**Background**

Road authorities, orchard owners and solar-farm contractors mow banks that are too steep to walk behind a machine or ride on one. We want a remote-controlled tracked slope mower for our dealers' catalogue. The operator stands on safe ground and steers by radio.

**Goals**

- Cut 500 mm wide. The operator sets the cut height by remote control, anywhere from 30 to 130 mm.
- Work on 25 degree slopes without a break, and climb 40 degree banks for a few minutes at a time. Hold still there with the power off.
- Travel at 3.5 km/h or more on level ground.
- Work a full day away from the mains.
- Obey the radio at 100 m. On a stop command or lost signal, brake the tracks and bring the blade to rest within 3 s.

**Constraints**

- At every cut height: at most 1,000 mm wide for field gates, 1,050 mm long for a van's load bay, and 600 mm high to pass under panels and branches.
- At most 160 kg, for the customers' loading ramps.
- A 24 V electrical system, to suit the chargers that dealers stock.
- Rain, dust, wet grass and stones. The thrown-object test of ISO 5395 applies.
- 600 machines a year, at a works cost of no more than 3,200 euros each.
- The maker is a general metalworking and assembly firm that machines, folds, welds, coats and wires. It buys from foundries, forges, platers, plastic and rubber moulders, electronics assemblers and drive-component dealers.

---

**What the slope asks**

I size for 140 kg, which leaves 20 kg in hand. The driving radius is that of ten 60 mm track pitches, 95.5 mm.

- 25 degrees: 140 x 9.81 x sin 25 x 0.0955 / 2 = 28 N m per sprocket. Rolling drag of about 8 % of the load square to the slope makes it 32 N m, without a break.
- 40 degrees: 42 N m to hold, about 46 N m to climb.
- Each track carries 690 N standing. I take three times that for bumps.

**Fitting a 500 mm cut between two tracks**

1. **The deck hangs between the tracks.** A deck ahead of them would add at least 520 mm to a track loop that is 793 mm long, and the limit is 1,050. Between them, the widths add up outward. The skirts are 528 mm wide outside and leave the knives 11 mm a side. The frame is 580 wide, the 148 mm tracks run 8 mm outside it, and their tensioners bring the total to 898 mm. The price is that the tracks flatten grass beside the cut, which the next pass must take.

2. **Petrol turns the blade, electricity turns the tracks.** On batteries alone, 2 kW of cutting and 1.25 kW of driving for only four hours need 13 kWh, or about 87 kg of cells at 150 Wh/kg. That breaks the mass limit. A 4.4 kW vertical-shaft engine carries the cutter on its own crankshaft, which saves a spindle and its bearings. A V-belt drives a 28 V, 55 A alternator. Two 12 V, 20 Ah batteries cover the peaks.

3. **The engine rides on the deck.** On the frame, its belt would have to follow 130 mm of lift. On the deck, the distance from engine to blade never changes. The lift must then carry about 41 kg, an estimate to be weighed.

**Climbing and holding**

4. **The sprockets stand high, on triangular tracks.** A sprocket at ground level would put its motor, which reaches 68 mm in from the wall, in the deck's way. With the sprocket axis at 266 mm, the motor clears the raised deck by about 24 mm.

5. **Gearmotors.** 500 W at 3,000 rpm is 1.6 N m. Through 27:1 at 85 % it gives 36 N m at 111 rpm, against the 32 needed. At the driver's 60 A limit it gives 83 N m, against 46. On 40 degrees the two draw about 66 A, so the batteries add at least 11 A to the alternator's 55. A 2.5 N m spring brake holds 2.5 x 27 = 67.5 N m, against 42.

6. **Sprocket and arch.** The sprocket is ductile iron on a 20 mm shaft. An arch of 19 mm plate carries the shaft's outer end in a self-aligning bearing, so a stone caught in the track does not bend an overhung shaft.

7. **Wheels.** Cast iron idlers of 150 mm and rollers of 120 mm have rims 26 mm wide, between guide horns 28 apart. Each runs on two sealed 6204 bearings. The idlers slide in slots, roughly 50 mm inward at the front and 40 at the rear, so a track can be levered on.

**Keeping the tracks upright**

8. **Folded walls with ribs.** Each track's centre lies 82 mm outside its wall, so standing gives 690 x 0.082 = 57 N m of roll. Over the 487 mm joint, a 3.04 mm wall alone would see 75 MPa, and 225 in a bump, close to S235's 235 MPa yield. Three ribs inside each wall, 19 mm deep and 7.9 thick, bring this to 39 and 118 MPa even if they carry it all; their welds' fatigue is still to be worked out. They pass the roll to the rails, which liners close to tubes, and to a cross member behind. They leave the deck 4 mm a side.

**Lifting the deck level**

9. **Four parallel arms.** Vertical slides would keep the deck in place lengthwise, but they would pack with wet grass. Arms of 175 mm on 12 mm pins in bronze bushes swing through 50 degrees and lift the deck 130 mm. A crossbar ties the front pair, and tie rods move the rear pair. The deck goes 71 mm forward as it sinks.

10. **Two self-locking actuators.** On level ground the worst place is the top: 402 N x 175 / 54 = 1,300 N, or 650 N each against 1,500. They use 45 of their 50 mm stroke, in about 8 s. Nose down on 40 degrees the bottom is worst: 402 x 170 / 40.5 = 1,690 N, or 845 each.

**Stones, rain and stopping**

11. **Folded deck.** A drawn deck needs a press tool that 600 a year would repay slowly under the cost limit. One 3.04 mm blank, folded into top, skirts and visors, needs none. Seven hinged steel flaps close each end. The skirts reach 3 mm below the knives.

12. **Stop chain.** The stop button drops the contactor, the lift's supply and the solenoid that holds the engine's flywheel brake off. A lost signal drops the contactor and that solenoid. The radio's stop command must do the same, but isn't in the model yet. Track brakes and blade brake then fall in by spring.

13. **Rear box.** It holds batteries, motor driver, contactor, fuses and control board. Its lid carries the switches and the aerial, clear of the frame. Two fans cool it.

14. **Cables.** Leads leave the box forward, through two grommets a side and one five-way gland. Those to the deck hang in loops long enough for its travel and are clipped before their terminals. Lamp leads lie in the rails.

**Making**

- Frame, deck, covers, levers and lugs: laser, with bends where needed. This needs no dedicated tools and suits 600 a year. Inside radii are 1.6 to 5 mm by gauge.
- Sprockets and wheels: sand cast, then machined. They need draft, and stock where they are machined.
- Pins, axles, spacers, hubs and pulleys: turned.
- Bumper: bent rectangular tube, with sleeves so that its bolts do not crush it.
- Pivot, gearcase and lever holes: reamed after welding, which pulls them out of line.
- The weldments of frame, deck and lift are powder coated; most small turned parts are zinc plated.
- Bought: engine, alternator, belt, tracks, gearmotors, actuators, bearings, bushes, clevises, lamps, hinges, batteries, electrics and fasteners. The control board is our own.

**Assembly and service**

1. Weld the frame and box in a jig, ream, coat, and press in the bushes and the box's nuts.
2. Fit lamps, hoods and bumper, then gearmotors, sprockets and arches.
3. Bolt in the wheels and tensioners, lever the tracks on, and tension them.
4. Build the deck on a bench with engine, alternator, belt and cutter.
5. Lower the frame over it; pin on the lift and actuators.
6. Fit the electrics, wire the lid while it is open, and close it. Fit the motor cover.
7. Set the lift's limit switches; test travel, cutting and stops.

For service, three bolts free the lid, which opens 110 degrees, and four free the motor cover. The alternator slides in its slots to change or tighten the belt.

**Check against the brief**

- Cut width: met, 500 mm. Cut height: met up to 35 degrees, 20 to 150 mm; beyond, only up to 40 mm; the buyer must still be asked whether that is enough.
- 25 degrees without a break: torque suffices by estimate, 32 of 36 N m; the engine's power falls short at full travel speed, so the controller slows the tracks (see the weak spots); drag on grass, motor heat and the engine's oil supply to be tested. First the engine's maker must state the tilt it allows; if that is less, another engine is needed.
- 40 degrees: torque met, 46 of 83 N m. With the deck right up it would tip back at about 42 degrees, by estimate, so beyond 35 it climbs only with the knives at 40 mm or lower, where it tips at about 48. Standing or backing down on 40 with the deck up would leave just 2 degrees, so beyond 35 the controller also refuses to raise the knives above 40 mm, and to back downhill or turn with them higher. Lowering them is always free. It times the lift from its lower stop. The stop button cuts the lift's supply, which upsets that timing, so after each release of the button, as after each switching-on, it takes the deck for high until it has been run right down. Of these rules the program has only the climbing limit and the timing; the rest must be added. Tipping, these limits, grip, motor heat and oil supply to be tested.
- Holding without power: met by the brakes, 67.5 against 42 N m; grip to be tested. It must reach tan 40 = 0.84, which wet grass may not give; then the tread needs spikes.
- Speed: met, 4.0 km/h on the level against 3.5. The brakes fall in hard, so beyond 20 degrees it backs downhill at only 0.5 km/h.
- Full day and 100 m of radio reach: to be tested.
- Blade stop: about 2.5 s by estimate, to be tested. A lost signal must thus be noticed within 0.5 s, a delay still to be set. Track braking: to be tested with it.
- Width 898 mm, length 930 with the deck lowest, height 515 with it highest: met, against 1,000, 1,050 and 600.
- Mass: 140 kg estimated, met if weighing confirms it.
- 24 V: met. Weather and thrown objects: to be tested.
- Works cost: not costed; parts and hours must be summed against 3,200 euros before release. Direct blade drive, folded sheet and catalogue drives serve it.

Weak spots:

- At low cuts the deck stands ahead of the bumper, and it cannot float over humps. Still open: the deck needs its own nose bar, and upright slots in its lugs.
- At full output the alternator takes about 2.4 kW (1.54 kW at 65 %) of the 3.8 kW that the engine gives at 2,800 rpm, which leaves 1.4 kW for cutting. On 25 degrees the drives alone draw 66 x 32 / 46 = 46 A, or 2.0 kW at the engine, and leave 1.8 of the 2 kW that cutting needs. So the controller counts the sparks on the magneto's earthing lead and slows the tracks when the engine falls below 2,700 rpm, a setting to be tested. With the engine stopped it leaves them their speed, as the mower then drives on its batteries. At 2,700 rpm the engine gives about 3.7 kW. Beside 2 kW of cutting, that leaves the drives 1.7 of their 2.0 kW on 25 degrees, so the tracks run about 15 % slower, which costs mowing time. The model lacks this control so far.
- At the top cut, with the belt fully taken up, the alternator passes only a few millimetres under the gland, which must go higher if tolerances can close that gap.
- The lamp hoods pass only about 42 % of the lamps' face.

design.py (build123d, millimetres) builds the pieces and their assembly, and ends with product, the parts list, where each made piece names the folder of its shop programs. Its other words: bodies: what moves as one, the first standing still; joins: how the copies of a body hold; joints: a tree, each at 0 in the pose drawn; loops: pins that close a linkage; couples: gears, screws, belts and cables; rolls: how it runs on the floor; cables: drawn only; order: each copy with the way it comes from, and how far; show: about six seconds of the product at work; along: threaded on before the wire is fixed; yearly: how many are made in a year; spec: the ratings, loads, sizes and flows of such a product; drives: what moves each axis; tools: tool points with their payload. Part 1 of 4:

FILE: design.py
"""Remote-controlled tracked slope mower, 500 mm cut. It faces -y; its left side is +x. Copy 1 of a pair is the right one."""

from math import acos, atan2, cos, degrees, hypot, pi, radians, sin, sqrt, tan

from build123d import *


# Stock: sheet and plate gauges, and the inside radius of their bends
THIN, MEDIUM, THICK, BEAM_T = 1.52, 1.9, 3.04, 3.42
PLATE, LUG_T, LEVER_T, ARCH_T = 4.76, 6.35, 7.94, 19.05
THIN_R, MEDIUM_R, THICK_R, PLATE_R = 1.6, 2, 4, 5
THIN_BEND, MEDIUM_BEND, THICK_BEND = THIN + THIN_R, MEDIUM + MEDIUM_R, THICK + THICK_R
CLEAR = {3: 3.4, 4: 4.5, 5: 5.5, 6: 6.6, 8: 9, 10: 11, 12: 13.5}  # ISO 273 clearance holes
PITCH = {3: 0.5, 4: 0.7, 5: 0.8, 6: 1, 8: 1.25, 10: 1.5, 12: 1.75}
SIDES = (-1, 1)

# Frame
WALL_X, RAIL_X, RAIL_Z, FRONT_Y = 290, 258, 312, -399
WALL_IN = WALL_X - THICK
WALL_NOSE_Z, WALL_KNEE_Y, WALL_REAR_Y = 243, -232, 300
SHELF_X, SHELF_Y = 340, (-205, 282)
EAR_Y, EAR_Z = 335, 210
WALL_HOLES = [(-130, 172), (-45, 172)]
FRONT_DEPTH, FRONT_HEIGHT = 56, 56
REAR_DEPTH, REAR_HEIGHT, REAR_Z = 18, 50, 246
GUSSET_Y, GUSSET_SIZE = (-180, 95, 278), (46, 55)
RIB_D, RIB_Z, RIB_KNEE = 19, 146, 80  # ribs inside the walls, behind the gussets, carry the tracks' roll into the rails and the rear member
LINER_X, LINER_H, LINER_NOTCH, LINER_HOLE = 261, 50, 24, 25.3
PILOT_D, PILOT_DROP = 25, 31  # the gearcase's spigot, under its shaft
BUMPER_H, BUMPER_D, BUMPER_WALL, BUMPER_CORNER, BUMPER_Z = 38.1, 15.875, 2, 3, 286
BUMPER_HALF, BUMPER_R, BUMPER_SWEEP, BUMPER_TAIL = 290, 140, 70, 24
SLEEVE_D, SLEEVE_WALL, SLEEVE_L, SLEEVE_HOLE = 15.875, 2.5, BUMPER_D - BUMPER_WALL, 16.5  # keeps the bolts from crushing the tube
BUMPER_BOLT_X = (-250, -205, 205, 250)

# Running gear
TRACK_X, TRACK_W, TRACK_PITCH, TRACK_LINKS = 372, 148, 60, 31
CARCASS, CORD, TREAD_H, TREAD_X, TREAD_START = 11, 8, 13, 42.5, 0.25
CROWN, CROWN_W, SEAM, SIPE, SIPE_PITCH = 15, 28, 0.8, 0.8, 11
POCKET_W, POCKET_L, POCKET_DEPTH = 15, (28, 18.5), 13  # its length at the mouth and at the floor
HORN_H, HORN_X, CORE_BAR_H = 20, (14, 25), 3
IDLER_D, ROLLER_D, RIM_W, RIM_T, WEB_T, HUB_D, HUB_W, HUB_BORE = 150, 120, 26, 10, 8, 60, 36, 41
AXLE_Z, ROLLER_Z = TREAD_H + CARCASS + IDLER_D / 2, TREAD_H + CARCASS + ROLLER_D / 2
IDLER_Y, ROLLER_Y = (-311, 284), -5
SPROCKET_Y, SPROCKET_Z, SPROCKET_TEETH, SPROCKET_W, SPOKES = 200, 266, 10, 12, 5
SPROCKET_ROOT = round(SPROCKET_TEETH * TRACK_PITCH / 2 / pi - CORD, 1)
TOOTH_FOOT, TOOTH_LAND, SPOKE_W, SPOKE_RIB = 22, 15, 16, (7, 20)
SPROCKET_TIP, SPROCKET_RIM, SPROCKET_RIM_W, SPROCKET_HUB_D, SPROCKET_HUB = 100, 74, 22, 46, (-22, 18)
BEAM_W, BEAM_TOP, BEAM_LOW, BEAM_NOSE_R, BEAM_Y = 86, 138, 66, 31, (-314, 299)
BEAM_IN = BEAM_W / 2 - BEAM_T
BEAM_SLOTS = [(-328, -240), (222, 305)]
WINDOW_W, ROLLER_WINDOW, IDLER_WINDOW_Y = 30, 134, (-187, 170)
WHEEL_BEARING, ARCH_BEARING = (20, 47, 14, 28.6), (15, 35, 14, 20)  # 6204 and the self-aligning 2202: bore, outside, width, inner ring
WHEEL_SEAT, ARCH_SEAT = WHEEL_BEARING[1] - 0.02, ARCH_BEARING[1] - 0.02  # N7
AXLE_D, AXLE_L, AXLE_TAP, COLLAR_D = 19.98, 78, 24, 27
SPACER_D, SPACER_NOSE, SPACER_BORE, SPACER_PLAY = 34, (27.5, 3), 20.2, 0.3  # the axle bolts draw the beam's legs onto the spacers
SPACER_L = BEAM_IN - HUB_W / 2 - SPACER_PLAY
TENSION_LUG_Y, TENSION_OUT, TENSION_LUG = (-208, 187), 18, (34, 40)
ANGLE_W, ANGLE_REACH, ANGLE_TAIL, ANGLE_H, TENSION_ROD_L = 32, 28, 17, 32, 120
ARCH_X, ARCH_R, ARCH_FEET, ARCH_GAP, ARCH_GAP_TOP = 23.5, 39, (-62, 73), (-35, 43), 47
ARCH_HOLE, PLUG_H = 25, 4  # a drift reaches the bearing through it
FOOT_X, FOOT_Y, FOOT_BOLT_X, FOOT_BOLT_Y = (14, 43), (-100, 99), 27.5, (-82, 4, 86)
FOOT_TOP = BEAM_TOP + LUG_T
MOTOR_D, MOTOR_L, MOTOR_AT = 100, 68, (-10, 46)
GEARCASE_R, GEARCASE_T, GEARCASE_BOLT_R, GEARCASE_BOLT_ANGLES = 68, 42, 57, (205, 250, 290, 335)
BRAKE_D, BRAKE_L = 68, 19
DRIVE_D, DRIVE_KEY, DRIVE_KEY_L, SHOULDER_D = 20, 6, 28, 25  # DIN 6885 key 6 x 6
CIRCLIP, CIRCLIP_GROOVE = (19, 24.2, 1.2), 1.3  # DIN 471 20

# Deck lift
PIVOT_Y, PIVOT_Z = (-287, -12), 292
LEVER_L, LEVER_W, LEVER_LEAN, PUSH_R, PUSH_LEAN = 108, 32, 13, 55, 4
ARM_L, ARM_DROP, LIFT_RANGE = 175, 11, (-42.5, 7.5)
ARM_R, TIE_ARM_R, PUSH_LOBE_R = (22, 16), (16, 10), 13  # round the pivot and round the eye
BAR_D, BAR_WALL, BAR_HALF, BAR_HOLE = 21.3, 2.6, 304, 21.6  # pipe 1/2 in
BOSS_D, BOSS_L, PLAY = 25, 31, 0.8  # side play between weldments
BUSH_D, BUSH_L, BUSH_FLANGE, BUSH_PRESS = 16, 8, (20, 2), 0.04  # its length under the flange
PIN_BORE, PIN_D, PIN_HEAD, PIN_TIP = 12, 11.94, (22, 4), 3.5
PIN_LONG, CENTRE_DEPTH = 30, 2.8  # longer pins keep the centre hole that they were turned on
CLIP, CLIP_GROOVE = (9, 18.5, 1.1), 1.15  # DIN 6799 9
BOSS_X = WALL_IN - BOSS_L
LEVER_X = WALL_X + BUSH_FLANGE[1] + PLAY + LEVER_T / 2
CRANK_X = BOSS_X - BUSH_FLANGE[1] - PLAY - LEVER_T / 2
REAR_ARM_X = CRANK_X - LEVER_T - BOSS_L
DECK_LUG_X = [x - LEVER_T / 2 - BUSH_FLANGE[1] - PLAY - LUG_T / 2 for x in (CRANK_X, REAR_ARM_X)]
FRONT_GRIP = LEVER_X - CRANK_X + LEVER_T + PLAY
REAR_GRIP = WALL_X + BUSH_FLANGE[1] - REAR_ARM_X + LEVER_T / 2 + PLAY
DECK_GRIP = LEVER_T + BUSH_FLANGE[1] + LUG_T + 2 * PLAY
EYE_D, EYE_PIN_D = 8, 7.95  # ISO 7379 shoulder screws
CLEVIS_W, CLEVIS_L, CLEVIS_FORK, CLEVIS_SLOT, CLEVIS_THREAD = 16, 48, 32, 8.3, 12  # DIN 71752 G 8 x 32
TIE_D, TIE_THREAD, TIE_CHAMFER = 7.938, 22, 0.8
TIE_L = PIVOT_Y[1] - PIVOT_Y[0] - 2 * (CLEVIS_L - CLEVIS_THREAD)
ACTUATOR_X, ACTUATOR_Y, ACTUATOR_TAIL, ACTUATOR_LUG_GAP = 274, -82, 14, 14.6
ACTUATOR_LUG, DECK_LUG = (18, 29), (24, 60)  # widths at the eye and at the foot
LUG_SLOT = (15, 12.3)  # takes up what the welded pitches of frame and deck differ by
ACTUATOR_TUBE, ACTUATOR_ROD_D, ACTUATOR_MOTOR = 142, 20, (38, 34, 113)
PLUG_D, PLUG_L = 13, 14  # sealed plugs on actuators and lamps

# Deck and cutter
DECK_X, DECK_Y, DECK_Z, SKIRT_H = 264, 374, 214, 90
VISOR_X, VISOR_DROP = 251, 18
FLAPS, FLAP_PITCH, FLAP_W, FLAP_H, FLAP_CURL, FLAP_ROD_D, FLAP_Y, FLAP_Z = 7, 74, 72, 74, 6.7, 12.7, 358, 199
FLAP_ROD_PLAY = 0.4  # at each end; the bolts draw the skirts onto the rod
FLAP_ROD_L, FLAP_ROD_TAP = 2 * (DECK_X - THICK - FLAP_ROD_PLAY), 16
FLAP_CORNER, SKIRT_CORNER = 3, 5
ENGINE_BOLT_R, ENGINE_BOLT_ANGLES, ENGINE_SPIGOT = 101.6, (30, 150, 270), 50
CRANK_D, CRANK_KEY, CRANK_L, CRANK_SHOULDER, BLADE_BOLT_D = 22.225, 4.76, 62, -13, 9.525  # 7/8 in shaft, 3/16 in key, 3/8-24 bolt
BLADE_BOLT_L, THRUST_WASHER = 44.45, (22.3, 36.5, 3.2)
ALTERNATOR_Y, ALTERNATOR_D, ALTERNATOR_H, ALTERNATOR_EAR, ALTERNATOR_SHAFT = 193, 128, 130, 92, 15.875  # 5/8 in shaft
ALTERNATOR_SLIDE, ALTERNATOR_HOLE = (-20, 15), 32  # ISO 155: in to fit the belt, out to take up its stretch
CRANK_BORE, ALTERNATOR_BORE, KEYWAY = 22.25, 15.9, 4.8  # slip fits on those shafts and their keys
PULLEY_D, PULLEY_W, PULLEY_TOP, PULLEY_WASHER = (100, 62), 16, CRANK_SHOULDER - THRUST_WASHER[2], (8.4, 23, 4)
GROOVE_W, GROOVE_DEPTH, GROOVE_ANGLE, BELT_H = 9.7, 10, 36, 8  # ISO 4183 SPZ
CUT_D, CUT_Z, KNIFE_R, KNIFE_W, KNIFE_TAIL, KNIFE_HOLE, KNIFE_EDGE, KNIFE_BEVEL, KNIFE_PLAY = 500, 127, 150, 46, 24, 16.5, 66, 25, 0.5
KNIFE_L = round(sqrt((CUT_D / 2) ** 2 - (KNIFE_W / 2) ** 2)) - KNIFE_R
BLADE_BAR, BLADE_BAR_Z, BLADE_HUB_BOLT, KNIFE_BOLT_HOLE = (350, 64), CUT_Z + THICK + KNIFE_PLAY, 23, 10.2
BLADE_HUB_D, BLADE_HUB_FLANGE, BLADE_HUB_NECK = 62, 14, 36
BLADE_HUB_L = DECK_Z + PULLEY_TOP - PULLEY_W - BLADE_BAR_Z - PLATE
GUARD_X, GUARD_Y, GUARD_H, GUARD_BOLT_X, GUARD_BOLT_Y, GUARD_HOLE = (58, 78), (-88, 270), 46, 69, (-72, 254), 40

# Engine shroud: y, half width at the crease, heights of the lower edge, the crease and the crown above the deck
SHROUD = [(-230, 44, 198, 210, 217), (-217, 64, 174, 210, 224), (-192, 82, 162, 211, 237), (-150, 102, 160, 213, 254), (-100, 119, 160, 216, 267),
          (-50, 129, 160, 220, 274), (0, 133, 160, 224, 276), (45, 130, 160, 228, 275), (85, 116, 160, 232, 272), (115, 90, 160, 235, 267), (138, 52, 160, 238, 260)]
GRILLE = [(20, -182), (50, -170), (82, -126), (105, -62), (116, 0), (112, 70), (80, 60), (62, 12), (44, -44), (22, -100)]
GRILLE_FLOOR, GRILLE_CURVE = 219, ((-108, 7, -189), 488)  # the intake is part of a sphere
GRILLE_PITCH, FUEL_CAP_AT, OIL_CAP_AT, CYLINDER_Z = 11.5, (95, 140), (-133, 18, 160), 105
BADGE_Y, BADGE_D, MARK_DEPTH = 8, 86, 1.2
SHIELD = [(13, -136, 4), (13, -160, 14), (0, -179, 4)]
CRESCENT = [(0, -191), (30, -187), (60, -170), (42, -199), (0, -210)]
FLASH = [(110, -84), (74, -190), (84, -176)]
STARTER_AT, CLIP_Y = (-128, 92), 138  # the terminals of the starter's solenoid, and the clip behind them
CLIP_D, CLIP_T, ALTERNATOR_CLIP_X = (16, 7.2), 1.5, 42  # P-clips for the three leads of the engine and the one of the alternator
ENGINE_CLIP = (STARTER_AT[0], CLIP_Y, STARTER_AT[1] - CLIP_D[0] / 2 - CLIP_T)

# Rear box, cover and lamps
BOX_Y, BOX_Z, BOX_CHAMFER = (300, 461), (240, 422), 72
LID_EDGE, LID_TOP_EDGE, LID_BOLT, LID_SCREW_Z, BOX_LIP = 11.5, 26, (326, 406), 253, 24
LID_PLAY, LID_OPEN, LID_SEAL = 0.8, 110, (8, 2.5)
HINGE_X, HINGE_Y, HINGE_W, HINGE_LEAF, HINGE_T, KNUCKLES = 176, 295.5, 46, 40, 6, 5
HINGE_Z = BOX_Z[1] + HINGE_T
HINGE_BOLT, HINGE_HOLE_X, HINGE_SCREW_Y, HINGE_STUD_Z, HINGE_FORK_T, HINGE_PIN = 5, 13, 24, -37, 5, 5
VENT_AT, VENT_RINGS, VENT_SLOT, VENT_BAR, VENT_EYE, FAN, FAN_HOLES = (384, 322), (18, 29, 40), 5.5, 4, 10, (92, 25), 82.5
GROMMET_X, GROMMET_Z, GROMMET_HOLE = 256, (356, 393), 25
LEAD_D, MOTOR_LEAD_D, LEAD_PITCH = 5, 9, 8
GLAND_Z, GLAND_THREAD, GLAND_L, GLAND_WAY, GLAND_WAY_R, TIE_Z = 378, (32, 10, 1.5), 30, 7, 7.4, 358  # the raised alternator passes under the gland's leads
AERIAL_AT, AERIAL_D, AERIAL_H, AERIAL_STUD = (-96, 353), 48, 16, (12, 12)
STOP_Y, PANEL_HOLE, METER_X, ROCKER_X, POWER_X, START_X = 353, 22.3, -85, -140, -190, -240  # IEC 60947-5-1 holes
METER, ROCKER = (48, 26), (19, 12.7)
BATTERY, BATTERY_X, CLAMP_Z, CLAMP_H, CLAMP_EAR = (181, 77, 167), 133, 322, 40, 23
CLAMP_BOLT = BATTERY[0] / 2 + 15
FLOOR_Z, SHELF_MID = BOX_Z[0] + THIN, 419
BOARD, BOARD_X, BOARD_HOLES, BOARD_HOLE, BOARD_CORNER, BOARD_T, STANDOFF_H = (190, 66), 155, (180, 56), 3.2, 2, 1.6, 8
PLUG_ROW = 25  # the board's sockets stand in two rows
REAR_PLUGS = {"supply": -76, "right actuator": -48, "left actuator": -37, "engine": 17, "right lamp": 40, "left lamp": 50, "left fan": 76}
FRONT_PLUGS = {"panel": -66, "contactor": -14, "right fan": 14, "driver": 52, "receiver": 72}
DRIVER_X, CONTACTOR_X, FUSE_X, RECEIVER_X = -150, 22, -48, -235
FLOOR_SCREWS = {"driver": (DRIVER_X, 50), "contactor": (CONTACTOR_X, 24), "fuse": (FUSE_X, 26)}  # middle, and half the screws' distance
COVER_X, COVER_Y, COVER_Z, COVER_EDGE, COVER_CORNER, COVER_NOTCH = 286, (97, 293), 421, 22, 40, (135, 173)
COVER_BOLTS = [(270, 136), (227, 268)]
SOCKET_AT, SOCKET_TAB, SOCKET_BODY, SOCKET_SCREW = (-211, 366), (62, 78), (28, 20), 21
POST_W, POST_Y, POST_TAB, POST_TOE, POST_BOLT_Y = 24, 119, 28, 77, 88
BRACKET_WEB, BRACKET_DROP = 16, (24, 54)
HOOD_X, HOOD_H, HOOD_DEPTH, HOOD_BOLT = (78, 114, 158, 274), 75, 54, (94, 28)
HOOD_CORNER_Z, HOOD_TAPER, HOOD_LAP = 48, 24, 6
HOOD_SLOTS, HOOD_SLOT, HOOD_SLOT_PITCH, HOOD_SLOT_Z, HOOD_SLOT_MARGIN = 5, 5.5, 9.6, 11, (14, 20)
LAMP, LAMP_X, LAMP_Y, LAMP_LIFT, LAMP_STUD = (98, 46, 48), 210, -369, 13, 16


# ---- Places and sketches ----

def polar(radius, angle):
    return radius * cos(radians(angle)), radius * sin(radians(angle))


def side_view(x=0.0):
    """Sketches in (y, z); extrudes toward +x."""
    return Plane.YZ.offset(x)


def front_view(y=0.0):
    """Sketches in (x, z); extrudes toward -y."""
    return Plane.XZ.offset(-y)


def top_view(z=0.0):
    return Plane.XY.offset(z)


def facing(at, way):
    """Puts a round piece's origin at a point, with its z axis along way."""
    return Location(Plane(at, x_dir=(0, 1, 0) if way[0] else (1, 0, 0), z_dir=way))


def outline(plane, corners):
    """A polygon; a third number rounds that corner."""
    area = sum(a[0] * b[1] - a[1] * b[0] for a, b in zip(corners, [*corners[1:], corners[0]]))
    with BuildSketch(plane) as sketch:
        Polygon(*[c[:2] for c in corners[::1 if area > 0 else -1]], align=None)
        for corner in corners:
            if len(corner) > 2:
                fillet(sketch.vertices().sort_by_distance(corner[:2])[0], corner[2])
    return sketch.sketch


def bent(plane, path, t, r):
    """The section of bent sheet: path follows one face through its sharp corners, and the metal lies on its left."""
    ways = [(Vector(b) - Vector(a)).normalized() for a, b in zip(path, path[1:])]
    near, far = [], []
    for point, before, after in zip(path, [ways[0], *ways], [*ways, ways[-1]]):
        turn = before.cross(after).Z
        across = Vector(point) + Vector(0, 0, 1).cross(before + after) * (t / (1 + before.dot(after)))
        radii = [(), ()] if abs(turn) < 1e-6 else [(r + t,), (r,)] if turn > 0 else [(r,), (r + t,)]
        near.append((*point, *radii[0]))
        far.append((across.X, across.Y, *radii[1]))
    return outline(plane, near + far[::-1])


def holes(plane, d, points):
    with BuildSketch(plane) as sketch:
        with Locations(*points):
            Circle(d / 2)
    return sketch.sketch


def pad(plane, size, at=(0, 0), r=0.0):
    """A rectangle about a point, with rounded corners if r is given."""
    with BuildSketch(plane) as sketch:
        with Locations(*(at if isinstance(at, list) else [at])):
            RectangleRounded(*size, r) if r else Rectangle(*size)
    return sketch.sketch


def link(plane, a, ra, b, rb):
    """Two circles and their common tangents."""
    way, spread = degrees(atan2(b[1] - a[1], b[0] - a[0])), degrees(acos((ra - rb) / hypot(b[0] - a[0], b[1] - a[1])))
    on_a, on_b = lambda angle: Vector(a) + polar(ra, way + angle), lambda angle: Vector(b) + polar(rb, way + angle)
    with BuildSketch(plane) as sketch:
        with BuildLine():
            ThreePointArc(on_a(spread), on_a(180), on_a(-spread))
            Line(on_a(-spread), on_b(-spread))
            ThreePointArc(on_b(-spread), on_b(0), on_b(spread))
            Line(on_b(spread), on_a(spread))
        make_face()
    return sketch.sketch


def lathe(profile):
    """Half the section of a turned piece, from (radius, z) corners."""
    return outline(Plane.XZ, profile)


def sleeve(outside, bore, z0, z1, edge=0.5):
    """The corners of a ring with all four edges broken."""
    a, b = bore / 2, outside / 2
    return [(a + edge, z0), (b - edge, z0), (b, z0 + edge), (b, z1 - edge), (b - edge, z1), (a + edge, z1), (a, z1 - edge), (a, z0 + edge)]


def keyway(plane, bore, key):
    return pad(plane, (keyway_top(bore, key), key), (keyway_top(bore, key) / 2, 0))


def keyway_top(bore, key):
    return round(bore / 2 + 0.47 * key, 1)


GEARCASE_BOLTS = [polar(GEARCASE_BOLT_R, angle) for angle in GEARCASE_BOLT_ANGLES]
ENGINE_BOLTS = [polar(ENGINE_BOLT_R, angle) for angle in ENGINE_BOLT_ANGLES]
GUARD_BOLTS = [(s * GUARD_BOLT_X, y) for y in GUARD_BOLT_Y for s in SIDES]
FAN_SCREWS = [(a * FAN_HOLES / 2, b * FAN_HOLES / 2) for a in SIDES for b in SIDES]
BOARD_SCREWS = [(a * BOARD_HOLES[0] / 2, b * BOARD_HOLES[1] / 2) for a in (-1, 0, 1) for b in SIDES]
CLAMP_BOLTS = [(s * BATTERY_X + e * CLAMP_BOLT, CLAMP_Z) for s in SIDES for e in SIDES]
GLAND_WAYS = [polar(GLAND_WAY_R, 90 + 72 * k) for k in range(5)]
FLOOR_HOLES = [(x + s * half, SHELF_MID) for x, half in FLOOR_SCREWS.values() for s in SIDES]
GROMMETS = [(s * GROMMET_X, z) for s in SIDES for z in GROMMET_Z]
HINGE_HOLES = [s * HINGE_X + e * HINGE_HOLE_X for s in SIDES for e in SIDES]
LINER_Y = sum(PIVOT_Y) / 2
LINER_HALF = LINER_Y - FRONT_Y - THICK
PUSH_EYE, ARM_EYE = polar(PUSH_R, 90 + PUSH_LEAN - LEVER_LEAN), polar(ARM_L, -ARM_DROP - LEVER_LEAN)  # on the upright lever
PUSH_Y, PUSH_Z = [y + polar(PUSH_R, 90 + PUSH_LEAN)[0] for y in PIVOT_Y], PIVOT_Z + polar(PUSH_R, 90 + PUSH_LEAN)[1]
HANG_Y, HANG_Z = [y + polar(ARM_L, -ARM_DROP)[0] for y in PIVOT_Y], PIVOT_Z + polar(ARM_L, -ARM_DROP)[1]
BAR_Y, BAR_Z = PIVOT_Y[0] + polar(LEVER_L, 90 + LEVER_LEAN)[0], PIVOT_Z + polar(LEVER_L, 90 + LEVER_LEAN)[1]
ACTUATOR_L = ACTUATOR_Y - PUSH_Y[0]
WHEELS = [(s, y, z) for s in SIDES for y, z in ((IDLER_Y[0], AXLE_Z), (IDLER_Y[1], AXLE_Z), (ROLLER_Y, ROLLER_Z))]
FLAP_PLACES = [((k - FLAPS // 2) * FLAP_PITCH, e * FLAP_Y, FLAP_Z) for e in SIDES for k in range(FLAPS)]
TENSIONERS = [(s * TRACK_X + e * BEAM_W / 2, e, y, lug, way) for s in SIDES for y, lug, way in zip(IDLER_Y, TENSION_LUG_Y, (1, -1)) for e in SIDES]
PANEL = Plane((0, BOX_Y[1] - BOX_CHAMFER / 2, BOX_Z[1] - BOX_CHAMFER / 2), x_dir=(1, 0, 0), z_dir=(0, 1, 1))
PANEL_LENGTH = BOX_CHAMFER * sqrt(2)


# ---- Frame ----

def make_side_wall(side):
    """Z-section rail: the top flange turns in, the shelf turns out and laps onto the track beam. x = 0 is its outer face."""
    top, low = RAIL_Z - THICK_BEND, BEAM_TOP + THICK_BEND
    notch = [SPROCKET_Y + MOTOR_AT[0] + s * (MOTOR_D / 2 + 2) for s in SIDES]
    notch_z, front = SPROCKET_Z + MOTOR_AT[1] - MOTOR_D / 2 - 4, FRONT_Y + THICK
    with BuildPart() as wall:
        extrude(outline(side_view(-THICK), [
            (front, top), (front, WALL_NOSE_Z), (WALL_KNEE_Y, WALL_NOSE_Z, 14), (SHELF_Y[0], low + 12), (SHELF_Y[0], low), (SHELF_Y[1], low), (SHELF_Y[1], low + 12),
            (WALL_REAR_Y, EAR_Z, 8), (EAR_Y, EAR_Z, 5), (EAR_Y, top, 8), (notch[1], top, 5), (notch[1], notch_z, 36), (notch[0], notch_z, 36), (notch[0], top)]), THICK)
        extrude(bent(front_view(notch[0]), [(0, top - 2), (0, RAIL_Z), (RAIL_X - WALL_X, RAIL_Z)], THICK, THICK_R), notch[0] - front)
        extrude(bent(front_view(SHELF_Y[1]), [(-THICK, low + 2), (-THICK, BEAM_TOP), (SHELF_X - WALL_X, BEAM_TOP)], THICK, THICK_R), SHELF_Y[1] - SHELF_Y[0])
        extrude(holes(side_view(), BUSH_D, [(y, PIVOT_Z) for y in PIVOT_Y]), -THICK, mode=Mode.SUBTRACT)
        extrude(holes(side_view(), CLEAR[8], WALL_HOLES), -THICK, mode=Mode.SUBTRACT)
        extrude(holes(side_view(), CLEAR[8], [(SPROCKET_Y + y, SPROCKET_Z + z) for y, z in GEARCASE_BOLTS]), -THICK, mode=Mode.SUBTRACT)
        extrude(holes(side_view(), PILOT_D, [(SPROCKET_Y, SPROCKET_Z - PILOT_DROP)]), -THICK, mode=Mode.SUBTRACT)
        extrude(holes(top_view(RAIL_Z), CLINCH[6][0], [(COVER_BOLTS[0][0] - WALL_X, POST_BOLT_Y)]), -THICK, mode=Mode.SUBTRACT)
        if side < 0:
            mirror(about=Plane.YZ, mode=Mode.REPLACE)
    return wall.part


def make_right_wall():
    return make_side_wall(-1)


def make_left_wall():
    return make_side_wall(1)


def make_rail_liner():
    """Closes the top of a side wall to a tube, which takes the twist of the track's load. Origin midway between the pivots, in its upright's face."""
    wide, half, top = WALL_IN - LINER_X, LINER_HALF, RAIL_Z - PIVOT_Z
    with BuildPart() as liner:
        extrude(bent(front_view(), [(0, top - THICK), (0, top - LINER_H), (wide, top - LINER_H)], THICK, THICK_R), half - LINER_NOTCH, both=True)
        extrude(pad(top_view(top - LINER_H), (wide - THICK_BEND - 2, 2 * half), ((wide + THICK_BEND + 2) / 2, 0)), THICK)
        extrude(holes(side_view(), LINER_HOLE, [(y - LINER_Y, 0) for y in PIVOT_Y]), THICK, mode=Mode.SUBTRACT)
    return liner.part


def make_front_member():
    """Origin at the middle of its top front edge."""
    relief = [(RAIL_X, -THICK_BEND), (RAIL_X, -THICK_BEND - 4), (RAIL_X + 4, -THICK_BEND - 4), (RAIL_X + 4, -2), (WALL_X, -2, 4), (WALL_X, -FRONT_HEIGHT, 2)]
    with BuildPart() as member:
        extrude(outline(front_view(THICK), relief + [(-x, *rest) for x, *rest in relief[::-1]]), THICK)
        extrude(bent(side_view(), [(FRONT_DEPTH, 0), (0, 0), (0, -THICK_BEND - 2)], THICK, THICK_R), RAIL_X, both=True)
        extrude(holes(front_view(THICK), CLEAR[10], [(x, BUMPER_Z - RAIL_Z) for x in BUMPER_BOLT_X]), THICK, mode=Mode.SUBTRACT)
        extrude(holes(top_view(), CLEAR[8], [(s * x, y) for s in SIDES for x, y in (HOOD_BOLT, (LAMP_X, LAMP_Y - FRONT_Y))]), -THICK, mode=Mode.SUBTRACT)
    return member.part


def make_rear_member():
    """A channel that the box's front wall closes to a tube. Origin at the middle of its lower edge."""
    with BuildPart() as member:
        extrude(bent(side_view(), [(0, REAR_HEIGHT), (-REAR_DEPTH, REAR_HEIGHT), (-REAR_DEPTH, 0), (0, 0)], THICK, THICK_R), WALL_IN, both=True)
    return member.part


def make_track_beam(side):
    """Channel over the wheels, with slotted round noses. x = 0 is the middle of the track."""
    half, nose_z = BEAM_W / 2, BEAM_LOW + BEAM_NOSE_R
    with BuildPart() as beam:
        extrude(bent(front_view(BEAM_Y[1]), [(half, nose_z), (half, BEAM_TOP), (-half, BEAM_TOP), (-half, nose_z)], BEAM_T, THICK_R), BEAM_Y[1] - BEAM_Y[0])
        for x in (-half, BEAM_IN):
            extrude(link(side_view(x), (BEAM_Y[0], nose_z), BEAM_NOSE_R, (BEAM_Y[1], nose_z), BEAM_NOSE_R), BEAM_T)
        with BuildSketch(side_view()):
            for start, end in BEAM_SLOTS:
                with Locations(((start + end) / 2, AXLE_Z)):
                    SlotOverall(end - start, CLEAR[12])
            with Locations((ROLLER_Y, ROLLER_Z)):
                Circle(CLEAR[12] / 2)
        extrude(amount=half, both=True, mode=Mode.SUBTRACT)
        with BuildSketch(top_view(BEAM_TOP)):
            with Locations((0, ROLLER_Y)):
                SlotOverall(ROLLER_WINDOW, WINDOW_W, rotation=90)
            for end, inner in zip(BEAM_Y, IDLER_WINDOW_Y):
                with Locations((0, end)):
                    SlotOverall(2 * abs(end - inner), WINDOW_W, rotation=90)
            with Locations(*[(side * FOOT_BOLT_X, SPROCKET_Y + y) for y in FOOT_BOLT_Y]):
                Circle(CLEAR[8] / 2)
        extrude(amount=-BEAM_T, mode=Mode.SUBTRACT)
    return beam.part


def make_right_beam():
    return make_track_beam(-1)


def make_left_beam():
    return make_track_beam(1)


def make_gusset():
    wide, high = GUSSET_SIZE
    with BuildPart() as gusset:
        extrude(outline(front_view(), [(6, 0), (wide, 0), (wide, 8), (8, high), (0, high), (0, 6)]), PLATE / 2, both=True)
    return gusset.part


def make_rib(head):
    """Stands on edge inside a wall, whose face is x = 0; head: its upper corners."""
    with BuildPart() as rib:
        extrude(outline(front_view(), [(-RIB_D / 2, RIB_Z), (0, RIB_Z), *head, (-RIB_D, RIB_Z + RIB_D)]), LEVER_T / 2, both=True)
    return rib.part


def make_front_rib():
    """Ends under the rail liner."""
    return make_rib([(0, RAIL_Z - LINER_H), (-RIB_D, RAIL_Z - LINER_H)])


def make_middle_rib():
    """Its head closes the end of the rail."""
    top, low, wide = RAIL_Z - THICK, RAIL_Z - LINER_H, WALL_IN - LINER_X
    return make_rib([(0, top - THICK_R), (-THICK_R, top), (-wide, top), (-wide, low), (-RIB_D, low - 2 * (wide - RIB_D))])


def make_rear_rib():
    """Its knee lies on the rear member."""
    top = REAR_Z + REAR_HEIGHT
    return make_rib([(0, top), (-RIB_KNEE, top, 10), (-RIB_KNEE, REAR_Z, 10), (-RIB_D, REAR_Z, 10)])


def make_tension_lug():
    out, high = TENSION_LUG
    with BuildPart() as lug:
        extrude(outline(front_view(), [(0, -high / 2), (out, -high / 2, 6), (out, high / 2, 6), (0, high / 2)]), LUG_T / 2, both=True)
        extrude(holes(front_view(), CLEAR[10], [(TENSION_OUT, 0)]), LUG_T, both=True, mode=Mode.SUBTRACT)
    return lug.part


def make_actuator_lug():
    """Origin at its eye."""
    half, low = ACTUATOR_LUG[0] / 2, RAIL_Z - PUSH_Z
    with BuildPart() as lug:
        extrude(outline(side_view(), [(-half, low), (ACTUATOR_LUG[1] - half, low), (half, half + 1, 8), (-half, half + 1, 8)]), PLATE / 2, both=True)
        extrude(holes(side_view(), EYE_D, [(0, 0)]), PLATE, both=True, mode=Mode.SUBTRACT)
    return lug.part


def make_pivot_boss():
    with BuildPart() as boss:
        revolve(lathe(sleeve(BOSS_D, BUSH_D, 0, BOSS_L)), Axis.Z)
    return boss.part


def make_cover_post():
    """Z-section with a tab for the cover and a foot on the rail. Origin on the rail, under its front face."""
    high = COVER_Z - MEDIUM - RAIL_Z
    with BuildPart() as post:
        extrude(bent(side_view(), [(POST_TAB, high), (0, high), (0, THICK), (POST_TOE - POST_Y, THICK)], THICK, THICK_R), POST_W / 2, both=True)
        extrude(holes(top_view(high), CLINCH[6][0], [(0, COVER_BOLTS[0][1] - POST_Y)]), -THICK, mode=Mode.SUBTRACT)
        extrude(holes(top_view(), CLEAR[6], [(0, POST_BOLT_Y - POST_Y)]), THICK, mode=Mode.SUBTRACT)
    return post.part


def make_cover_bracket(side):
    """A web that stands out from the box, below the edges of lid and cover, and a tab for a clinch nut. Origin at the nut's hole, under the cover."""
    half, wall, (notch, low) = POST_W / 2, BOX_Y[0] - COVER_BOLTS[1][1], BRACKET_DROP
    with BuildPart() as bracket:
        extrude(bent(front_view(), [(half, 0), (-BRACKET_WEB, 0), (-BRACKET_WEB, -THICK_BEND - 2)], THICK, THICK_R), half, both=True)
        extrude(outline(side_view(-BRACKET_WEB), [(-half, -THICK_BEND), (half, -THICK_BEND), (half, -notch, 4), (wall, -notch), (wall, -low), (half, -low, 6), (-half, -notch, 6)]), THICK)
        extrude(holes(top_view(), CLINCH[6][0], [(0, 0)]), -THICK, mode=Mode.SUBTRACT)
        if side < 0:
            mirror(about=Plane.YZ, mode=Mode.REPLACE)
    return bracket.part


def make_right_bracket():
    return make_cover_bracket(-1)


def make_left_bracket():
    return make_cover_bracket(1)


def make_bumper():
    """Origin at the middle of its centre line."""
    with BuildPart() as bumper:
        with BuildLine() as path:
            middle = Line((-BUMPER_HALF, 0), (BUMPER_HALF, 0))
            for s in SIDES:
                sweep_end = JernArc(middle @ (s > 0), (s, 0), BUMPER_R, s * BUMPER_SWEEP)
                Line(sweep_end @ 1, sweep_end @ 1 + sweep_end % 1 * BUMPER_TAIL)
        way = path.wire()
        with BuildSketch(Plane(way @ 0, x_dir=(0, 0, 1), z_dir=way % 0)):
            RectangleRounded(BUMPER_H, BUMPER_D, BUMPER_CORNER)
            RectangleRounded(BUMPER_H - 2 * BUMPER_WALL, BUMPER_D - 2 * BUMPER_WALL, BUMPER_CORNER - BUMPER_WALL, mode=Mode.SUBTRACT)
        sweep(path=way)
        extrude(holes(front_view(), CLEAR[10], [(x, 0) for x in BUMPER_BOLT_X]), BUMPER_D, both=True, mode=Mode.SUBTRACT)
        extrude(holes(front_view(), SLEEVE_HOLE, [(x, 0) for x in BUMPER_BOLT_X]), -BUMPER_D, mode=Mode.SUBTRACT)
    return bumper.part


def make_bumper_sleeve():
    with BuildPart() as tube:
        with BuildSketch():
            Circle(SLEEVE_D / 2)
            Circle(SLEEVE_D / 2 - SLEEVE_WALL, mode=Mode.SUBTRACT)
        extrude(amount=SLEEVE_L)
    return tube.part


def make_lamp_hood(side):
    """Slotted face, roof, sloping inner side and foot in one blank. y = 0 and z = 0 are the front member's faces."""
    toe, heel, ridge, outer = HOOD_X
    lean, fold = (ridge - heel) / HOOD_H, HOOD_H - THIN_BEND
    with BuildPart() as hood:
        extrude(bent(front_view(HOOD_DEPTH), [(outer, HOOD_H), (ridge, HOOD_H), (heel, THIN), (toe, THIN)], THIN, THIN_R), HOOD_DEPTH - THIN_R)
        extrude(bent(side_view(ridge + 3), [(THIN_R + 2, HOOD_H), (-THIN, HOOD_H), (-THIN, fold - 2)], THIN, THIN_R), outer - ridge - 3)
        extrude(outline(front_view(), [(outer, fold), (outer, HOOD_CORNER_Z, 8), (outer - HOOD_TAPER, -HOOD_LAP), (heel - 2, -HOOD_LAP), (ridge - 2, fold - 1), (ridge + 3, fold - 1), (ridge + 3, fold)]), THIN)
        with BuildSketch(front_view()):
            for k in range(HOOD_SLOTS):
                z = HOOD_SLOT_Z + k * HOOD_SLOT_PITCH
                start = heel + z * lean + HOOD_SLOT_MARGIN[0]
                end = outer - HOOD_TAPER * (HOOD_CORNER_Z - z) / (HOOD_CORNER_Z + HOOD_LAP) - HOOD_SLOT_MARGIN[1]
                with Locations(((start + end) / 2, z)):
                    RectangleRounded(end - start, HOOD_SLOT, 2)
        extrude(amount=THIN, mode=Mode.SUBTRACT)
        extrude(holes(top_view(), CLEAR[8], [HOOD_BOLT]), THIN, mode=Mode.SUBTRACT)
        if side < 0:
            mirror(about=Plane.YZ, mode=Mode.REPLACE)
    return hood.part


def make_right_hood():
    return make_lamp_hood(-1)


def make_left_hood():
    return make_lamp_hood(1)


# ---- Rear box and cover ----

def make_box():
    """Front wall, floor and vented ends of the rear box; the lid closes its top and back."""
    (front, back), (low, top) = BOX_Y, BOX_Z
    inner, rim = WALL_IN - THIN_BEND, THIN_BEND + 0.2
    end = [(front + THIN_BEND, low + rim), (front + 6, low + rim), (front + 6, low), (back - rim, low), (back - rim, top - BOX_CHAMFER - rim * tan(pi / 8), 3), (back - BOX_CHAMFER - rim * tan(pi / 8), top - rim, 3), (front + THIN_BEND, top - rim)]
    with BuildPart() as box:
        extrude(pad(front_view(front + THIN), (2 * inner, top - low - rim - THIN_BEND), (0, (top + low - rim + THIN_BEND) / 2)), THIN)
        extrude(bent(side_view(), [(front, low + THIN_BEND + 2), (front, low), (back - THIN, low), (back - THIN, low + BOX_LIP)], THIN, THIN_R), inner - 2, both=True)
        extrude(pad(top_view(low), (2 * (WALL_IN - THIN - 0.5), back - front - 14), (0, (front + back) / 2)), THIN)
        for s in SIDES:
            corner = [(s * (inner - 2), front), (s * WALL_IN, front), (s * WALL_IN, front + THIN_BEND + 2)]
            extrude(bent(top_view(low + rim), corner[::s], THIN, THIN_R), top - low - 2 * rim)
            extrude(outline(side_view(s * WALL_IN), end), -s * THIN)
        with BuildSketch(side_view()) as vent:
            with Locations(VENT_AT):
                for r in VENT_RINGS[::-1]:
                    Circle(r + VENT_SLOT / 2)
                    Circle(r - VENT_SLOT / 2, mode=Mode.SUBTRACT)
                Rectangle(FAN[0], VENT_BAR, mode=Mode.SUBTRACT)
                Rectangle(VENT_BAR, FAN[0], mode=Mode.SUBTRACT)
                Circle(VENT_EYE / 2)
                with Locations(*FAN_SCREWS):
                    Circle(CLEAR[4] / 2)
            with Locations(LID_BOLT):
                Circle(CLINCH[6][0] / 2)
        extrude(vent.sketch, WALL_IN, both=True, mode=Mode.SUBTRACT)
        for d, points in ((GROMMET_HOLE, GROMMETS), (CLINCH[6][0], CLAMP_BOLTS), (HINGE_BOLT, [(x, HINGE_Z + HINGE_STUD_Z) for x in HINGE_HOLES]), (GLAND_THREAD[0] + 0.3, [(0, GLAND_Z)])):
            extrude(holes(front_view(front + THIN), d, points), THIN, mode=Mode.SUBTRACT)
        extrude(holes(front_view(back - THIN), CLINCH[6][0], [(0, LID_SCREW_Z)]), THIN, mode=Mode.SUBTRACT)
        extrude(holes(top_view(low), STANDOFF_D, [(BOARD_X + x, SHELF_MID + y) for x, y in BOARD_SCREWS]), THIN, mode=Mode.SUBTRACT)
        extrude(holes(top_view(low), CLEAR[4], FLOOR_HOLES), THIN, mode=Mode.SUBTRACT)
    return box.part


def make_lid():
    """Top, sloping switch panel and back in one blank, with narrow edges that lap over the ends of the box."""
    (front, back), (low, top) = BOX_Y, BOX_Z
    outer = WALL_IN + LID_PLAY + THIN
    inner, mitre = outer - THIN_BEND, 2.5
    facets = [(Plane((0, front - THIN, top), x_dir=(1, 0, 0), z_dir=(0, 1, 0)), back - BOX_CHAMFER - front + THIN, LID_TOP_EDGE, 0, 1),
              (Plane((0, back - BOX_CHAMFER, top), x_dir=(1, 0, 0), z_dir=(0, 1, -1)), PANEL_LENGTH, LID_EDGE, 1, 1),
              (Plane((0, back, top - BOX_CHAMFER), x_dir=(1, 0, 0), z_dir=(0, 0, -1)), top - BOX_CHAMFER - low, LID_EDGE, 1, 0)]
    with BuildPart() as lid:
        extrude(bent(side_view(), [(back, low), (back, top - BOX_CHAMFER), (back - BOX_CHAMFER, top), (front - THIN, top)], THIN, THIN_R), inner, both=True)
        for facet, length, edge, first, last in facets:  # in a facet's plane, y points into the box
            start, stop = first * mitre, length - last * mitre
            for s in SIDES:
                corner = [(s * (inner - 2), 0), (s * outer, 0), (s * outer, THIN_BEND + 1)]
                extrude(bent(facet.offset(start), corner[::s], THIN, THIN_R), stop - start)
                flank = Plane(facet.from_local_coords((s * outer, 0, 0)), x_dir=facet.y_dir, z_dir=(1, 0, 0))
                taper = (edge - 6) * tan(pi / 8)
                extrude(outline(flank, [(THIN_BEND, start), (6, start), (edge, start + first * taper), (edge, stop - last * taper), (6, stop), (THIN_BEND, stop)]), -s * THIN)
        extrude(holes(side_view(), CLEAR[6], [LID_BOLT]), outer, both=True, mode=Mode.SUBTRACT)
        extrude(holes(front_view(back), CLEAR[6], [(0, LID_SCREW_Z)]), THIN, mode=Mode.SUBTRACT)
        for d, points in ((PANEL_HOLE, [(0, STOP_Y)]), (AERIAL_STUD[0] + 0.3, [AERIAL_AT]), (CLEAR[HINGE_BOLT], [(x, HINGE_Y + HINGE_SCREW_Y) for x in HINGE_HOLES])):
            extrude(holes(top_view(top), d, points), -THIN, mode=Mode.SUBTRACT)
        extrude(holes(PANEL, PANEL_HOLE, [(POWER_X, 0), (START_X, 0)]), -THIN, mode=Mode.SUBTRACT)
        extrude(pad(PANEL, (METER[0] + 0.2, METER[1] + 0.2), (METER_X, 0)), -THIN, mode=Mode.SUBTRACT)
        extrude(pad(PANEL, (ROCKER[1] + 0.2, ROCKER[0] + 0.2), (ROCKER_X, 0)), -THIN, mode=Mode.SUBTRACT)
    return lid.part


def knuckles(first):
    """Where every other knuckle of a hinge begins, and its width."""
    wide = HINGE_W / KNUCKLES
    return [(k * wide - HINGE_W / 2 + 0.1, wide - 0.2) for k in range(first, KNUCKLES, 2)]


def make_hinge_leaf():
    """Lies on the lid, and is screwed from below. Origin on the hinge's axis."""
    with BuildPart() as leaf:
        extrude(pad(top_view(-HINGE_T), (HINGE_W, HINGE_LEAF - 3), (0, (HINGE_LEAF + 3) / 2), 3), HINGE_T)
        chamfer(leaf.edges().group_by(Axis.Z)[-1], 0.6)
        extrude(holes(side_view(), 2 * HINGE_T + 0.6, [(0, 0)]), HINGE_W, both=True, mode=Mode.SUBTRACT)
        for start, wide in knuckles(1):
            extrude(holes(side_view(start), 2 * HINGE_T, [(0, 0)]), wide)
            extrude(pad(side_view(start), (HINGE_T + 2, HINGE_T), (HINGE_T / 2 + 1, -HINGE_T / 2)), wide)
        extrude(holes(side_view(), HINGE_PIN + 0.06, [(0, 0)]), HINGE_W, both=True, mode=Mode.SUBTRACT)
        extrude(holes(top_view(-HINGE_T), HINGE_BOLT, [(s * HINGE_HOLE_X, HINGE_SCREW_Y) for s in SIDES]), HINGE_T - 0.6, mode=Mode.SUBTRACT)
    return leaf.part


def make_hinge_fork():
    """Goes down the front of the box, where its open slots drop over two studs."""
    wall, low = BOX_Y[0] - HINGE_Y, HINGE_STUD_Z - 9
    with BuildPart() as fork:
        extrude(outline(side_view(), [(-2, -7.5), (2, -7.5), (2, -11), (wall, -11), (wall, low), (wall - HINGE_FORK_T, low), (wall - HINGE_FORK_T, -16), (-2, -13)]), HINGE_W / 2, both=True)
        for start, wide in knuckles(0):
            extrude(holes(side_view(start), 2 * HINGE_T, [(0, 0)]), wide)
            extrude(pad(side_view(start), (4, 8), (0, -4)), wide)
        extrude(holes(side_view(), HINGE_PIN, [(0, 0)]), HINGE_W / 2 + 0.4, both=True)
        with BuildSketch(front_view()):
            with Locations(*[(s * HINGE_HOLE_X, low) for s in SIDES]):
                SlotCenterToCenter(2 * (HINGE_STUD_Z - low), CLEAR[HINGE_BOLT], rotation=90)
        extrude(amount=wall, both=True, mode=Mode.SUBTRACT)
    return fork.part


def make_lid_seal():
    """Under the lid's front edge, where the box's wall squeezes it to 1.8."""
    with BuildPart() as seal:
        extrude(pad(top_view(), (2 * (WALL_IN - THIN_BEND), LID_SEAL[0]), (0, LID_SEAL[0] / 2)), -LID_SEAL[1])
    return seal.part


def make_motor_cover():
    """Flat cover, notched round the engine; a tab of its front edge carries the charging socket. z = 0 is its top."""
    (front, back), (notch_x, notch_y) = COVER_Y, COVER_NOTCH
    x, y, rear = COVER_X - MEDIUM_BEND, front + MEDIUM_BEND, back - MEDIUM_BEND
    half = [(notch_x, notch_y, 8), (notch_x, y), (x, y), (x, rear, COVER_CORNER)]
    socket = (SOCKET_AT[0], SOCKET_AT[1] - COVER_Z)
    with BuildPart() as cover:
        extrude(outline(top_view(), half + [(-u, *rest) for u, *rest in half[::-1]]), -MEDIUM)
        for s in SIDES:
            edge = [(s * COVER_X, -COVER_EDGE), (s * COVER_X, 0), (s * (x - 2), 0)]
            extrude(bent(front_view(rear - COVER_CORNER), edge[::s], MEDIUM, MEDIUM_R), rear - COVER_CORNER - y - 1)
            extrude(bent(side_view(s * notch_x), [(y + 2, 0), (front, 0), (front, -COVER_EDGE)], MEDIUM, MEDIUM_R), s * (x - 1 - notch_x))
        extrude(bent(side_view(), [(back, -COVER_EDGE), (back, 0), (rear - 2, 0)], MEDIUM, MEDIUM_R), x - COVER_CORNER, both=True)
        extrude(pad(front_view(front + MEDIUM), (SOCKET_TAB[0], SOCKET_TAB[1] - 10), (socket[0], -SOCKET_TAB[1] / 2 - 5), 4), MEDIUM)
        extrude(pad(front_view(front + MEDIUM), (SOCKET_BODY[0] + 0.6, SOCKET_BODY[1] + 0.6), socket), MEDIUM, mode=Mode.SUBTRACT)
        extrude(holes(front_view(front + MEDIUM), CLEAR[4], [(socket[0] + s * SOCKET_SCREW, socket[1]) for s in SIDES]), MEDIUM, mode=Mode.SUBTRACT)
        extrude(holes(top_view(), CLEAR[6], [(s * u, v) for s in SIDES for u, v in COVER_BOLTS]), -MEDIUM, mode=Mode.SUBTRACT)
    return cover.part

def make_battery_clamp():
    """A strap round the battery, with a tongue that hooks over its top."""
    half, deep, top = BATTERY[0] / 2 + 0.3, BATTERY[1], FLOOR_Z + BATTERY[2] - CLAMP_Z
    with BuildPart() as clamp:
        extrude(bent(top_view(), [(-half - CLAMP_EAR, 0), (-half, 0), (-half, deep), (half, deep), (half, 0), (half + CLAMP_EAR, 0)], THIN, THIN_R), CLAMP_H / 2, both=True)
        extrude(bent(side_view(), [(deep - CLAMP_EAR, top), (deep, top), (deep, CLAMP_H / 2)], THIN, THIN_R), CLAMP_H / 2, both=True)
        extrude(holes(front_view(THIN), CLEAR[6], [(s * CLAMP_BOLT, 0) for s in SIDES]), THIN, mode=Mode.SUBTRACT)
    return clamp.part


def make_control_board():
    with BuildPart() as board:
        extrude(pad(top_view(), BOARD, r=BOARD_CORNER), BOARD_T)
        extrude(holes(top_view(), BOARD_HOLE, BOARD_SCREWS), BOARD_T, mode=Mode.SUBTRACT)
    return board.part


# ---- Running gear ----

def wheel_profile(d, stock=0.0):
    """Half the section of a wheel from its hub face to its rim: 5 degrees of draft in the dish."""
    rim = d / 2 - RIM_T
    return [(HUB_D / 2 - 1.2, HUB_W / 2 + stock), (HUB_D / 2, WEB_T / 2, 4), (rim, WEB_T / 2, 4), (rim + 0.6, RIM_W / 2)]


def make_wheel(d):
    seat, shoulder = WHEEL_SEAT / 2, HUB_W / 2 - WHEEL_BEARING[2]
    half = [(HUB_BORE / 2, shoulder), (seat, shoulder), (seat, HUB_W / 2 - 0.5), (seat + 0.5, HUB_W / 2), *wheel_profile(d), (d / 2 - 1, RIM_W / 2), (d / 2, RIM_W / 2 - 1)]
    with BuildPart() as wheel:
        revolve(lathe(half + [(r, -z, *rest) for r, z, *rest in half[::-1]]), Axis.Z)
    return wheel.part


def make_idler():
    return make_wheel(IDLER_D)


def make_roller():
    return make_wheel(ROLLER_D)


def make_axle():
    collar, end = HUB_W / 2 - WHEEL_BEARING[2], AXLE_L / 2
    half = [(0, end - AXLE_TAP - 9), (5.1, end - AXLE_TAP - 6), (5.1, end - AXLE_TAP), (6, end - AXLE_TAP), (6, end), (AXLE_D / 2 - 1, end), (AXLE_D / 2, end - 1), (AXLE_D / 2, collar), (COLLAR_D / 2, collar)]
    with BuildPart() as axle:
        revolve(lathe(half + [(r, -z) for r, z in half[::-1]]), Axis.Z)
    return axle.part


def make_spacer():
    """Its nose bears on the inner ring, and its broad face bridges the slot in the beam."""
    bore, (nose, long), outside, edge = SPACER_BORE / 2, SPACER_NOSE, SPACER_D / 2, 0.3
    with BuildPart() as spacer:
        revolve(lathe([(bore + edge, 0), (nose / 2 - edge, 0), (nose / 2, edge), (nose / 2, long), (outside, long), (outside, SPACER_L - edge), (outside - edge, SPACER_L),
                       (bore + edge, SPACER_L), (bore, SPACER_L - edge), (bore, edge)]), Axis.Z)
    return spacer.part


def make_tension_angle():
    """Origin at the axle bolt; the tension rod is screwed into the upright, toward +x, and welded."""
    with BuildPart() as angle:
        extrude(bent(front_view(), [(-ANGLE_TAIL, 0), (ANGLE_REACH, 0), (ANGLE_REACH, ANGLE_H)], PLATE, PLATE_R), ANGLE_W / 2, both=True)
        chamfer(angle.edges().filter_by(Axis.Z).group_by(Axis.X)[0] + angle.edges().filter_by(Axis.X).group_by(Axis.Z)[-1], 7)
        extrude(holes(top_view(), CLEAR[12], [(0, 0)]), PLATE, mode=Mode.SUBTRACT)
        extrude(holes(side_view(ANGLE_REACH), 10, [(0, TENSION_OUT)]), -PLATE, mode=Mode.SUBTRACT)
    return angle.part


def sprocket_outline(grow=0.0):
    """The toothed rim with the windows between its spokes; grow widens the metal, for the pattern's draft."""
    root, tip, step = SPROCKET_ROOT + grow, SPROCKET_TIP + grow, 360 / SPROCKET_TEETH
    foot, land = degrees((TOOTH_FOOT / 2 + grow) / root), degrees((TOOTH_LAND / 2 + grow) / tip)
    inner, outer, spoke = SPROCKET_HUB_D / 2 + 8 + grow, SPROCKET_RIM - grow, SPOKE_W / 2 + grow
    with BuildSketch() as rim:
        with BuildLine():
            for a in (k * step for k in range(SPROCKET_TEETH)):
                Polyline(polar(root, a - foot), polar(tip, a - land), polar(tip, a + land), polar(root, a + foot))
                RadiusArc(polar(root, a + foot), polar(root, a + step - foot), -root)
        make_face()
    with BuildSketch() as windows:
        Circle(outer)
        Circle(inner, mode=Mode.SUBTRACT)
        with PolarLocations(outer / 2, SPOKES):
            Rectangle(outer + 4, 2 * spoke, mode=Mode.SUBTRACT)
        fillet(windows.vertices(), 7 - grow)
    return rim.sketch, windows.sketch


def sprocket_hub(stock=0.0):
    """The outside of the hub, from its inner end to its outer."""
    r, (start, end) = SPROCKET_HUB_D / 2, SPROCKET_HUB
    return [(r - 1, start - stock), (r, -SPROCKET_W / 2, 3), (r + 5, -SPROCKET_W / 2), (r + 5, SPROCKET_W / 2), (r, SPROCKET_W / 2, 3), (r - 1, end + stock)]


def sprocket_ribs():
    """The broad rim and the ribs on the spokes, with their draft."""
    wide, (rib, high) = SPROCKET_RIM_W / 2, SPOKE_RIB
    ring = [(SPROCKET_RIM + 0.4, 0), (SPROCKET_RIM + 1.2, wide, 2), (SPROCKET_ROOT - 1.2, wide, 2), (SPROCKET_ROOT - 0.4, 0)]
    flank = [(rib / 2, high / 2, 1), (rib / 2 + 0.4, SPROCKET_W / 2, 2), (rib / 2 + 3, SPROCKET_W / 2)]
    top = flank[::-1] + [(-y, *rest) for y, *rest in flank]
    start = SPROCKET_HUB_D / 2 - 3
    with BuildPart() as ribs:
        revolve(lathe(ring + [(r, -z, *rest) for r, z, *rest in ring[2:0:-1]]), Axis.Z)
        for k in range(SPOKES):
            extrude(outline(side_view().rotated((0, 0, k * 360 / SPOKES)).offset(start), top + [(y, -z, *rest) for y, z, *rest in top[::-1]]), SPROCKET_RIM + 3 - start)
    return ribs.part


def make_sprocket():
    rim, windows = sprocket_outline()
    bore, (start, end), ribs = DRIVE_D / 2, SPROCKET_HUB, sprocket_ribs()
    with BuildPart() as sprocket:
        extrude(rim, SPROCKET_W / 2, both=True)
        extrude(windows, SPROCKET_W / 2, both=True, mode=Mode.SUBTRACT)
        add(ribs)
        revolve(lathe([(0, start), *sprocket_hub(), (0, end)]), Axis.Z)
        revolve(lathe([(0, start), (bore + 0.5, start), (bore, start + 0.5), (bore, end), (0, end)]), Axis.Z, mode=Mode.SUBTRACT)
        extrude(keyway(top_view(start), DRIVE_D, DRIVE_KEY), end - start, mode=Mode.SUBTRACT)
    return sprocket.part


def make_arch(side):
    """Outboard bearing stand of the sprocket shaft. Origin on that axis, in its inner face."""
    low = FOOT_TOP - SPROCKET_Z
    flank = [degrees(atan2(low, y)) + s * degrees(acos(ARCH_R / hypot(y, low))) for s, y in zip(SIDES, ARCH_FEET)]
    gap_mid = sum(ARCH_GAP) / 2
    with BuildPart() as arch:
        with BuildSketch(side_view()):
            with BuildLine():
                Polyline(polar(ARCH_R, flank[0]), (ARCH_FEET[0], low), (ARCH_GAP[0], low), (ARCH_GAP[0] + 9, low + ARCH_GAP_TOP / 2))
                ThreePointArc((ARCH_GAP[0] + 9, low + ARCH_GAP_TOP / 2), (gap_mid, low + ARCH_GAP_TOP), (ARCH_GAP[1] - 9, low + ARCH_GAP_TOP / 2))
                Polyline((ARCH_GAP[1] - 9, low + ARCH_GAP_TOP / 2), (ARCH_GAP[1], low), (ARCH_FEET[1], low), polar(ARCH_R, flank[1]))
                ThreePointArc(polar(ARCH_R, flank[1]), (0, ARCH_R), polar(ARCH_R, flank[0]))
            make_face()
        extrude(amount=ARCH_T, dir=(1, 0, 0))
        seat, deep = ARCH_SEAT / 2, ARCH_BEARING[2]
        revolve(outline(top_view(), [(0, 0), (0, seat + 0.5), (0.5, seat), (deep, seat), (deep, ARCH_HOLE / 2), (ARCH_T, ARCH_HOLE / 2), (ARCH_T, 0)]), Axis.X, mode=Mode.SUBTRACT)
        if side < 0:
            mirror(about=Plane.YZ, mode=Mode.REPLACE)
    return arch.part


def make_right_arch():
    return make_arch(-1)


def make_left_arch():
    return make_arch(1)


def make_arch_plug():
    """A cup whose floor lies flush with the arch's outer face, z = 0."""
    r = (ARCH_HOLE + BUSH_PRESS) / 2
    with BuildPart() as plug:
        revolve(lathe([(0, 0), (r, 0, 1.5), (r, -PLUG_H), (r - 1, -PLUG_H), (r - 1, -1), (0, -1)]), Axis.Z)
    return plug.part


def make_arch_foot():
    """Origin on its line of bolts, under the sprocket axis, at half its thickness."""
    with BuildPart() as foot:
        extrude(pad(top_view(), (FOOT_X[1] - FOOT_X[0], FOOT_Y[1] - FOOT_Y[0]), (sum(FOOT_X) / 2 - FOOT_BOLT_X, sum(FOOT_Y) / 2), 3), LUG_T / 2, both=True)
        extrude(holes(top_view(), CLEAR[8], [(0, y) for y in FOOT_BOLT_Y]), LUG_T, both=True, mode=Mode.SUBTRACT)
    return foot.part


TRACK_WHEELS = [((IDLER_Y[0], AXLE_Z), IDLER_D / 2), ((IDLER_Y[1], AXLE_Z), IDLER_D / 2), ((SPROCKET_Y, SPROCKET_Z), SPROCKET_ROOT)]


def wrap(plane, wheels, out):
    """The outline of a band round wheels (centre, radius), which are listed anticlockwise, at a distance from their rims."""
    leave = [degrees(atan2(b[1] - a[1], b[0] - a[0]) - acos((ra - rb) / hypot(b[0] - a[0], b[1] - a[1]))) for (a, ra), (b, rb) in zip(wheels, wheels[1:] + wheels[:1])]
    on = lambda k, angle: Vector(wheels[k][0]) + polar(wheels[k][1] + out, angle)
    with BuildSketch(plane) as sketch:
        with BuildLine():
            for k, angle in enumerate(leave):
                ThreePointArc(on(k, leave[k - 1]), on(k, leave[k - 1] + (angle - leave[k - 1]) % 360 / 2), on(k, angle))
                Line(on(k, angle), on((k + 1) % len(wheels), angle))
        make_face()
    return sketch.sketch


def track_stations(shift):
    """A plane on the cord line at each link: x across, z outward."""
    cord, planes = wrap(side_view(), TRACK_WHEELS, CORD).wire(), []
    top = cord.param_at_point((0, SPROCKET_Y, SPROCKET_Z + SPROCKET_ROOT + CORD))
    forward = 1 if (cord % top).Y < 0 else -1
    for k in range(TRACK_LINKS):
        u = (top + forward * (k + shift) / TRACK_LINKS) % 1
        planes.append(Plane(cord @ u, x_dir=(1, 0, 0), z_dir=(cord % u * forward).cross(Vector(1, 0, 0))))
    return planes
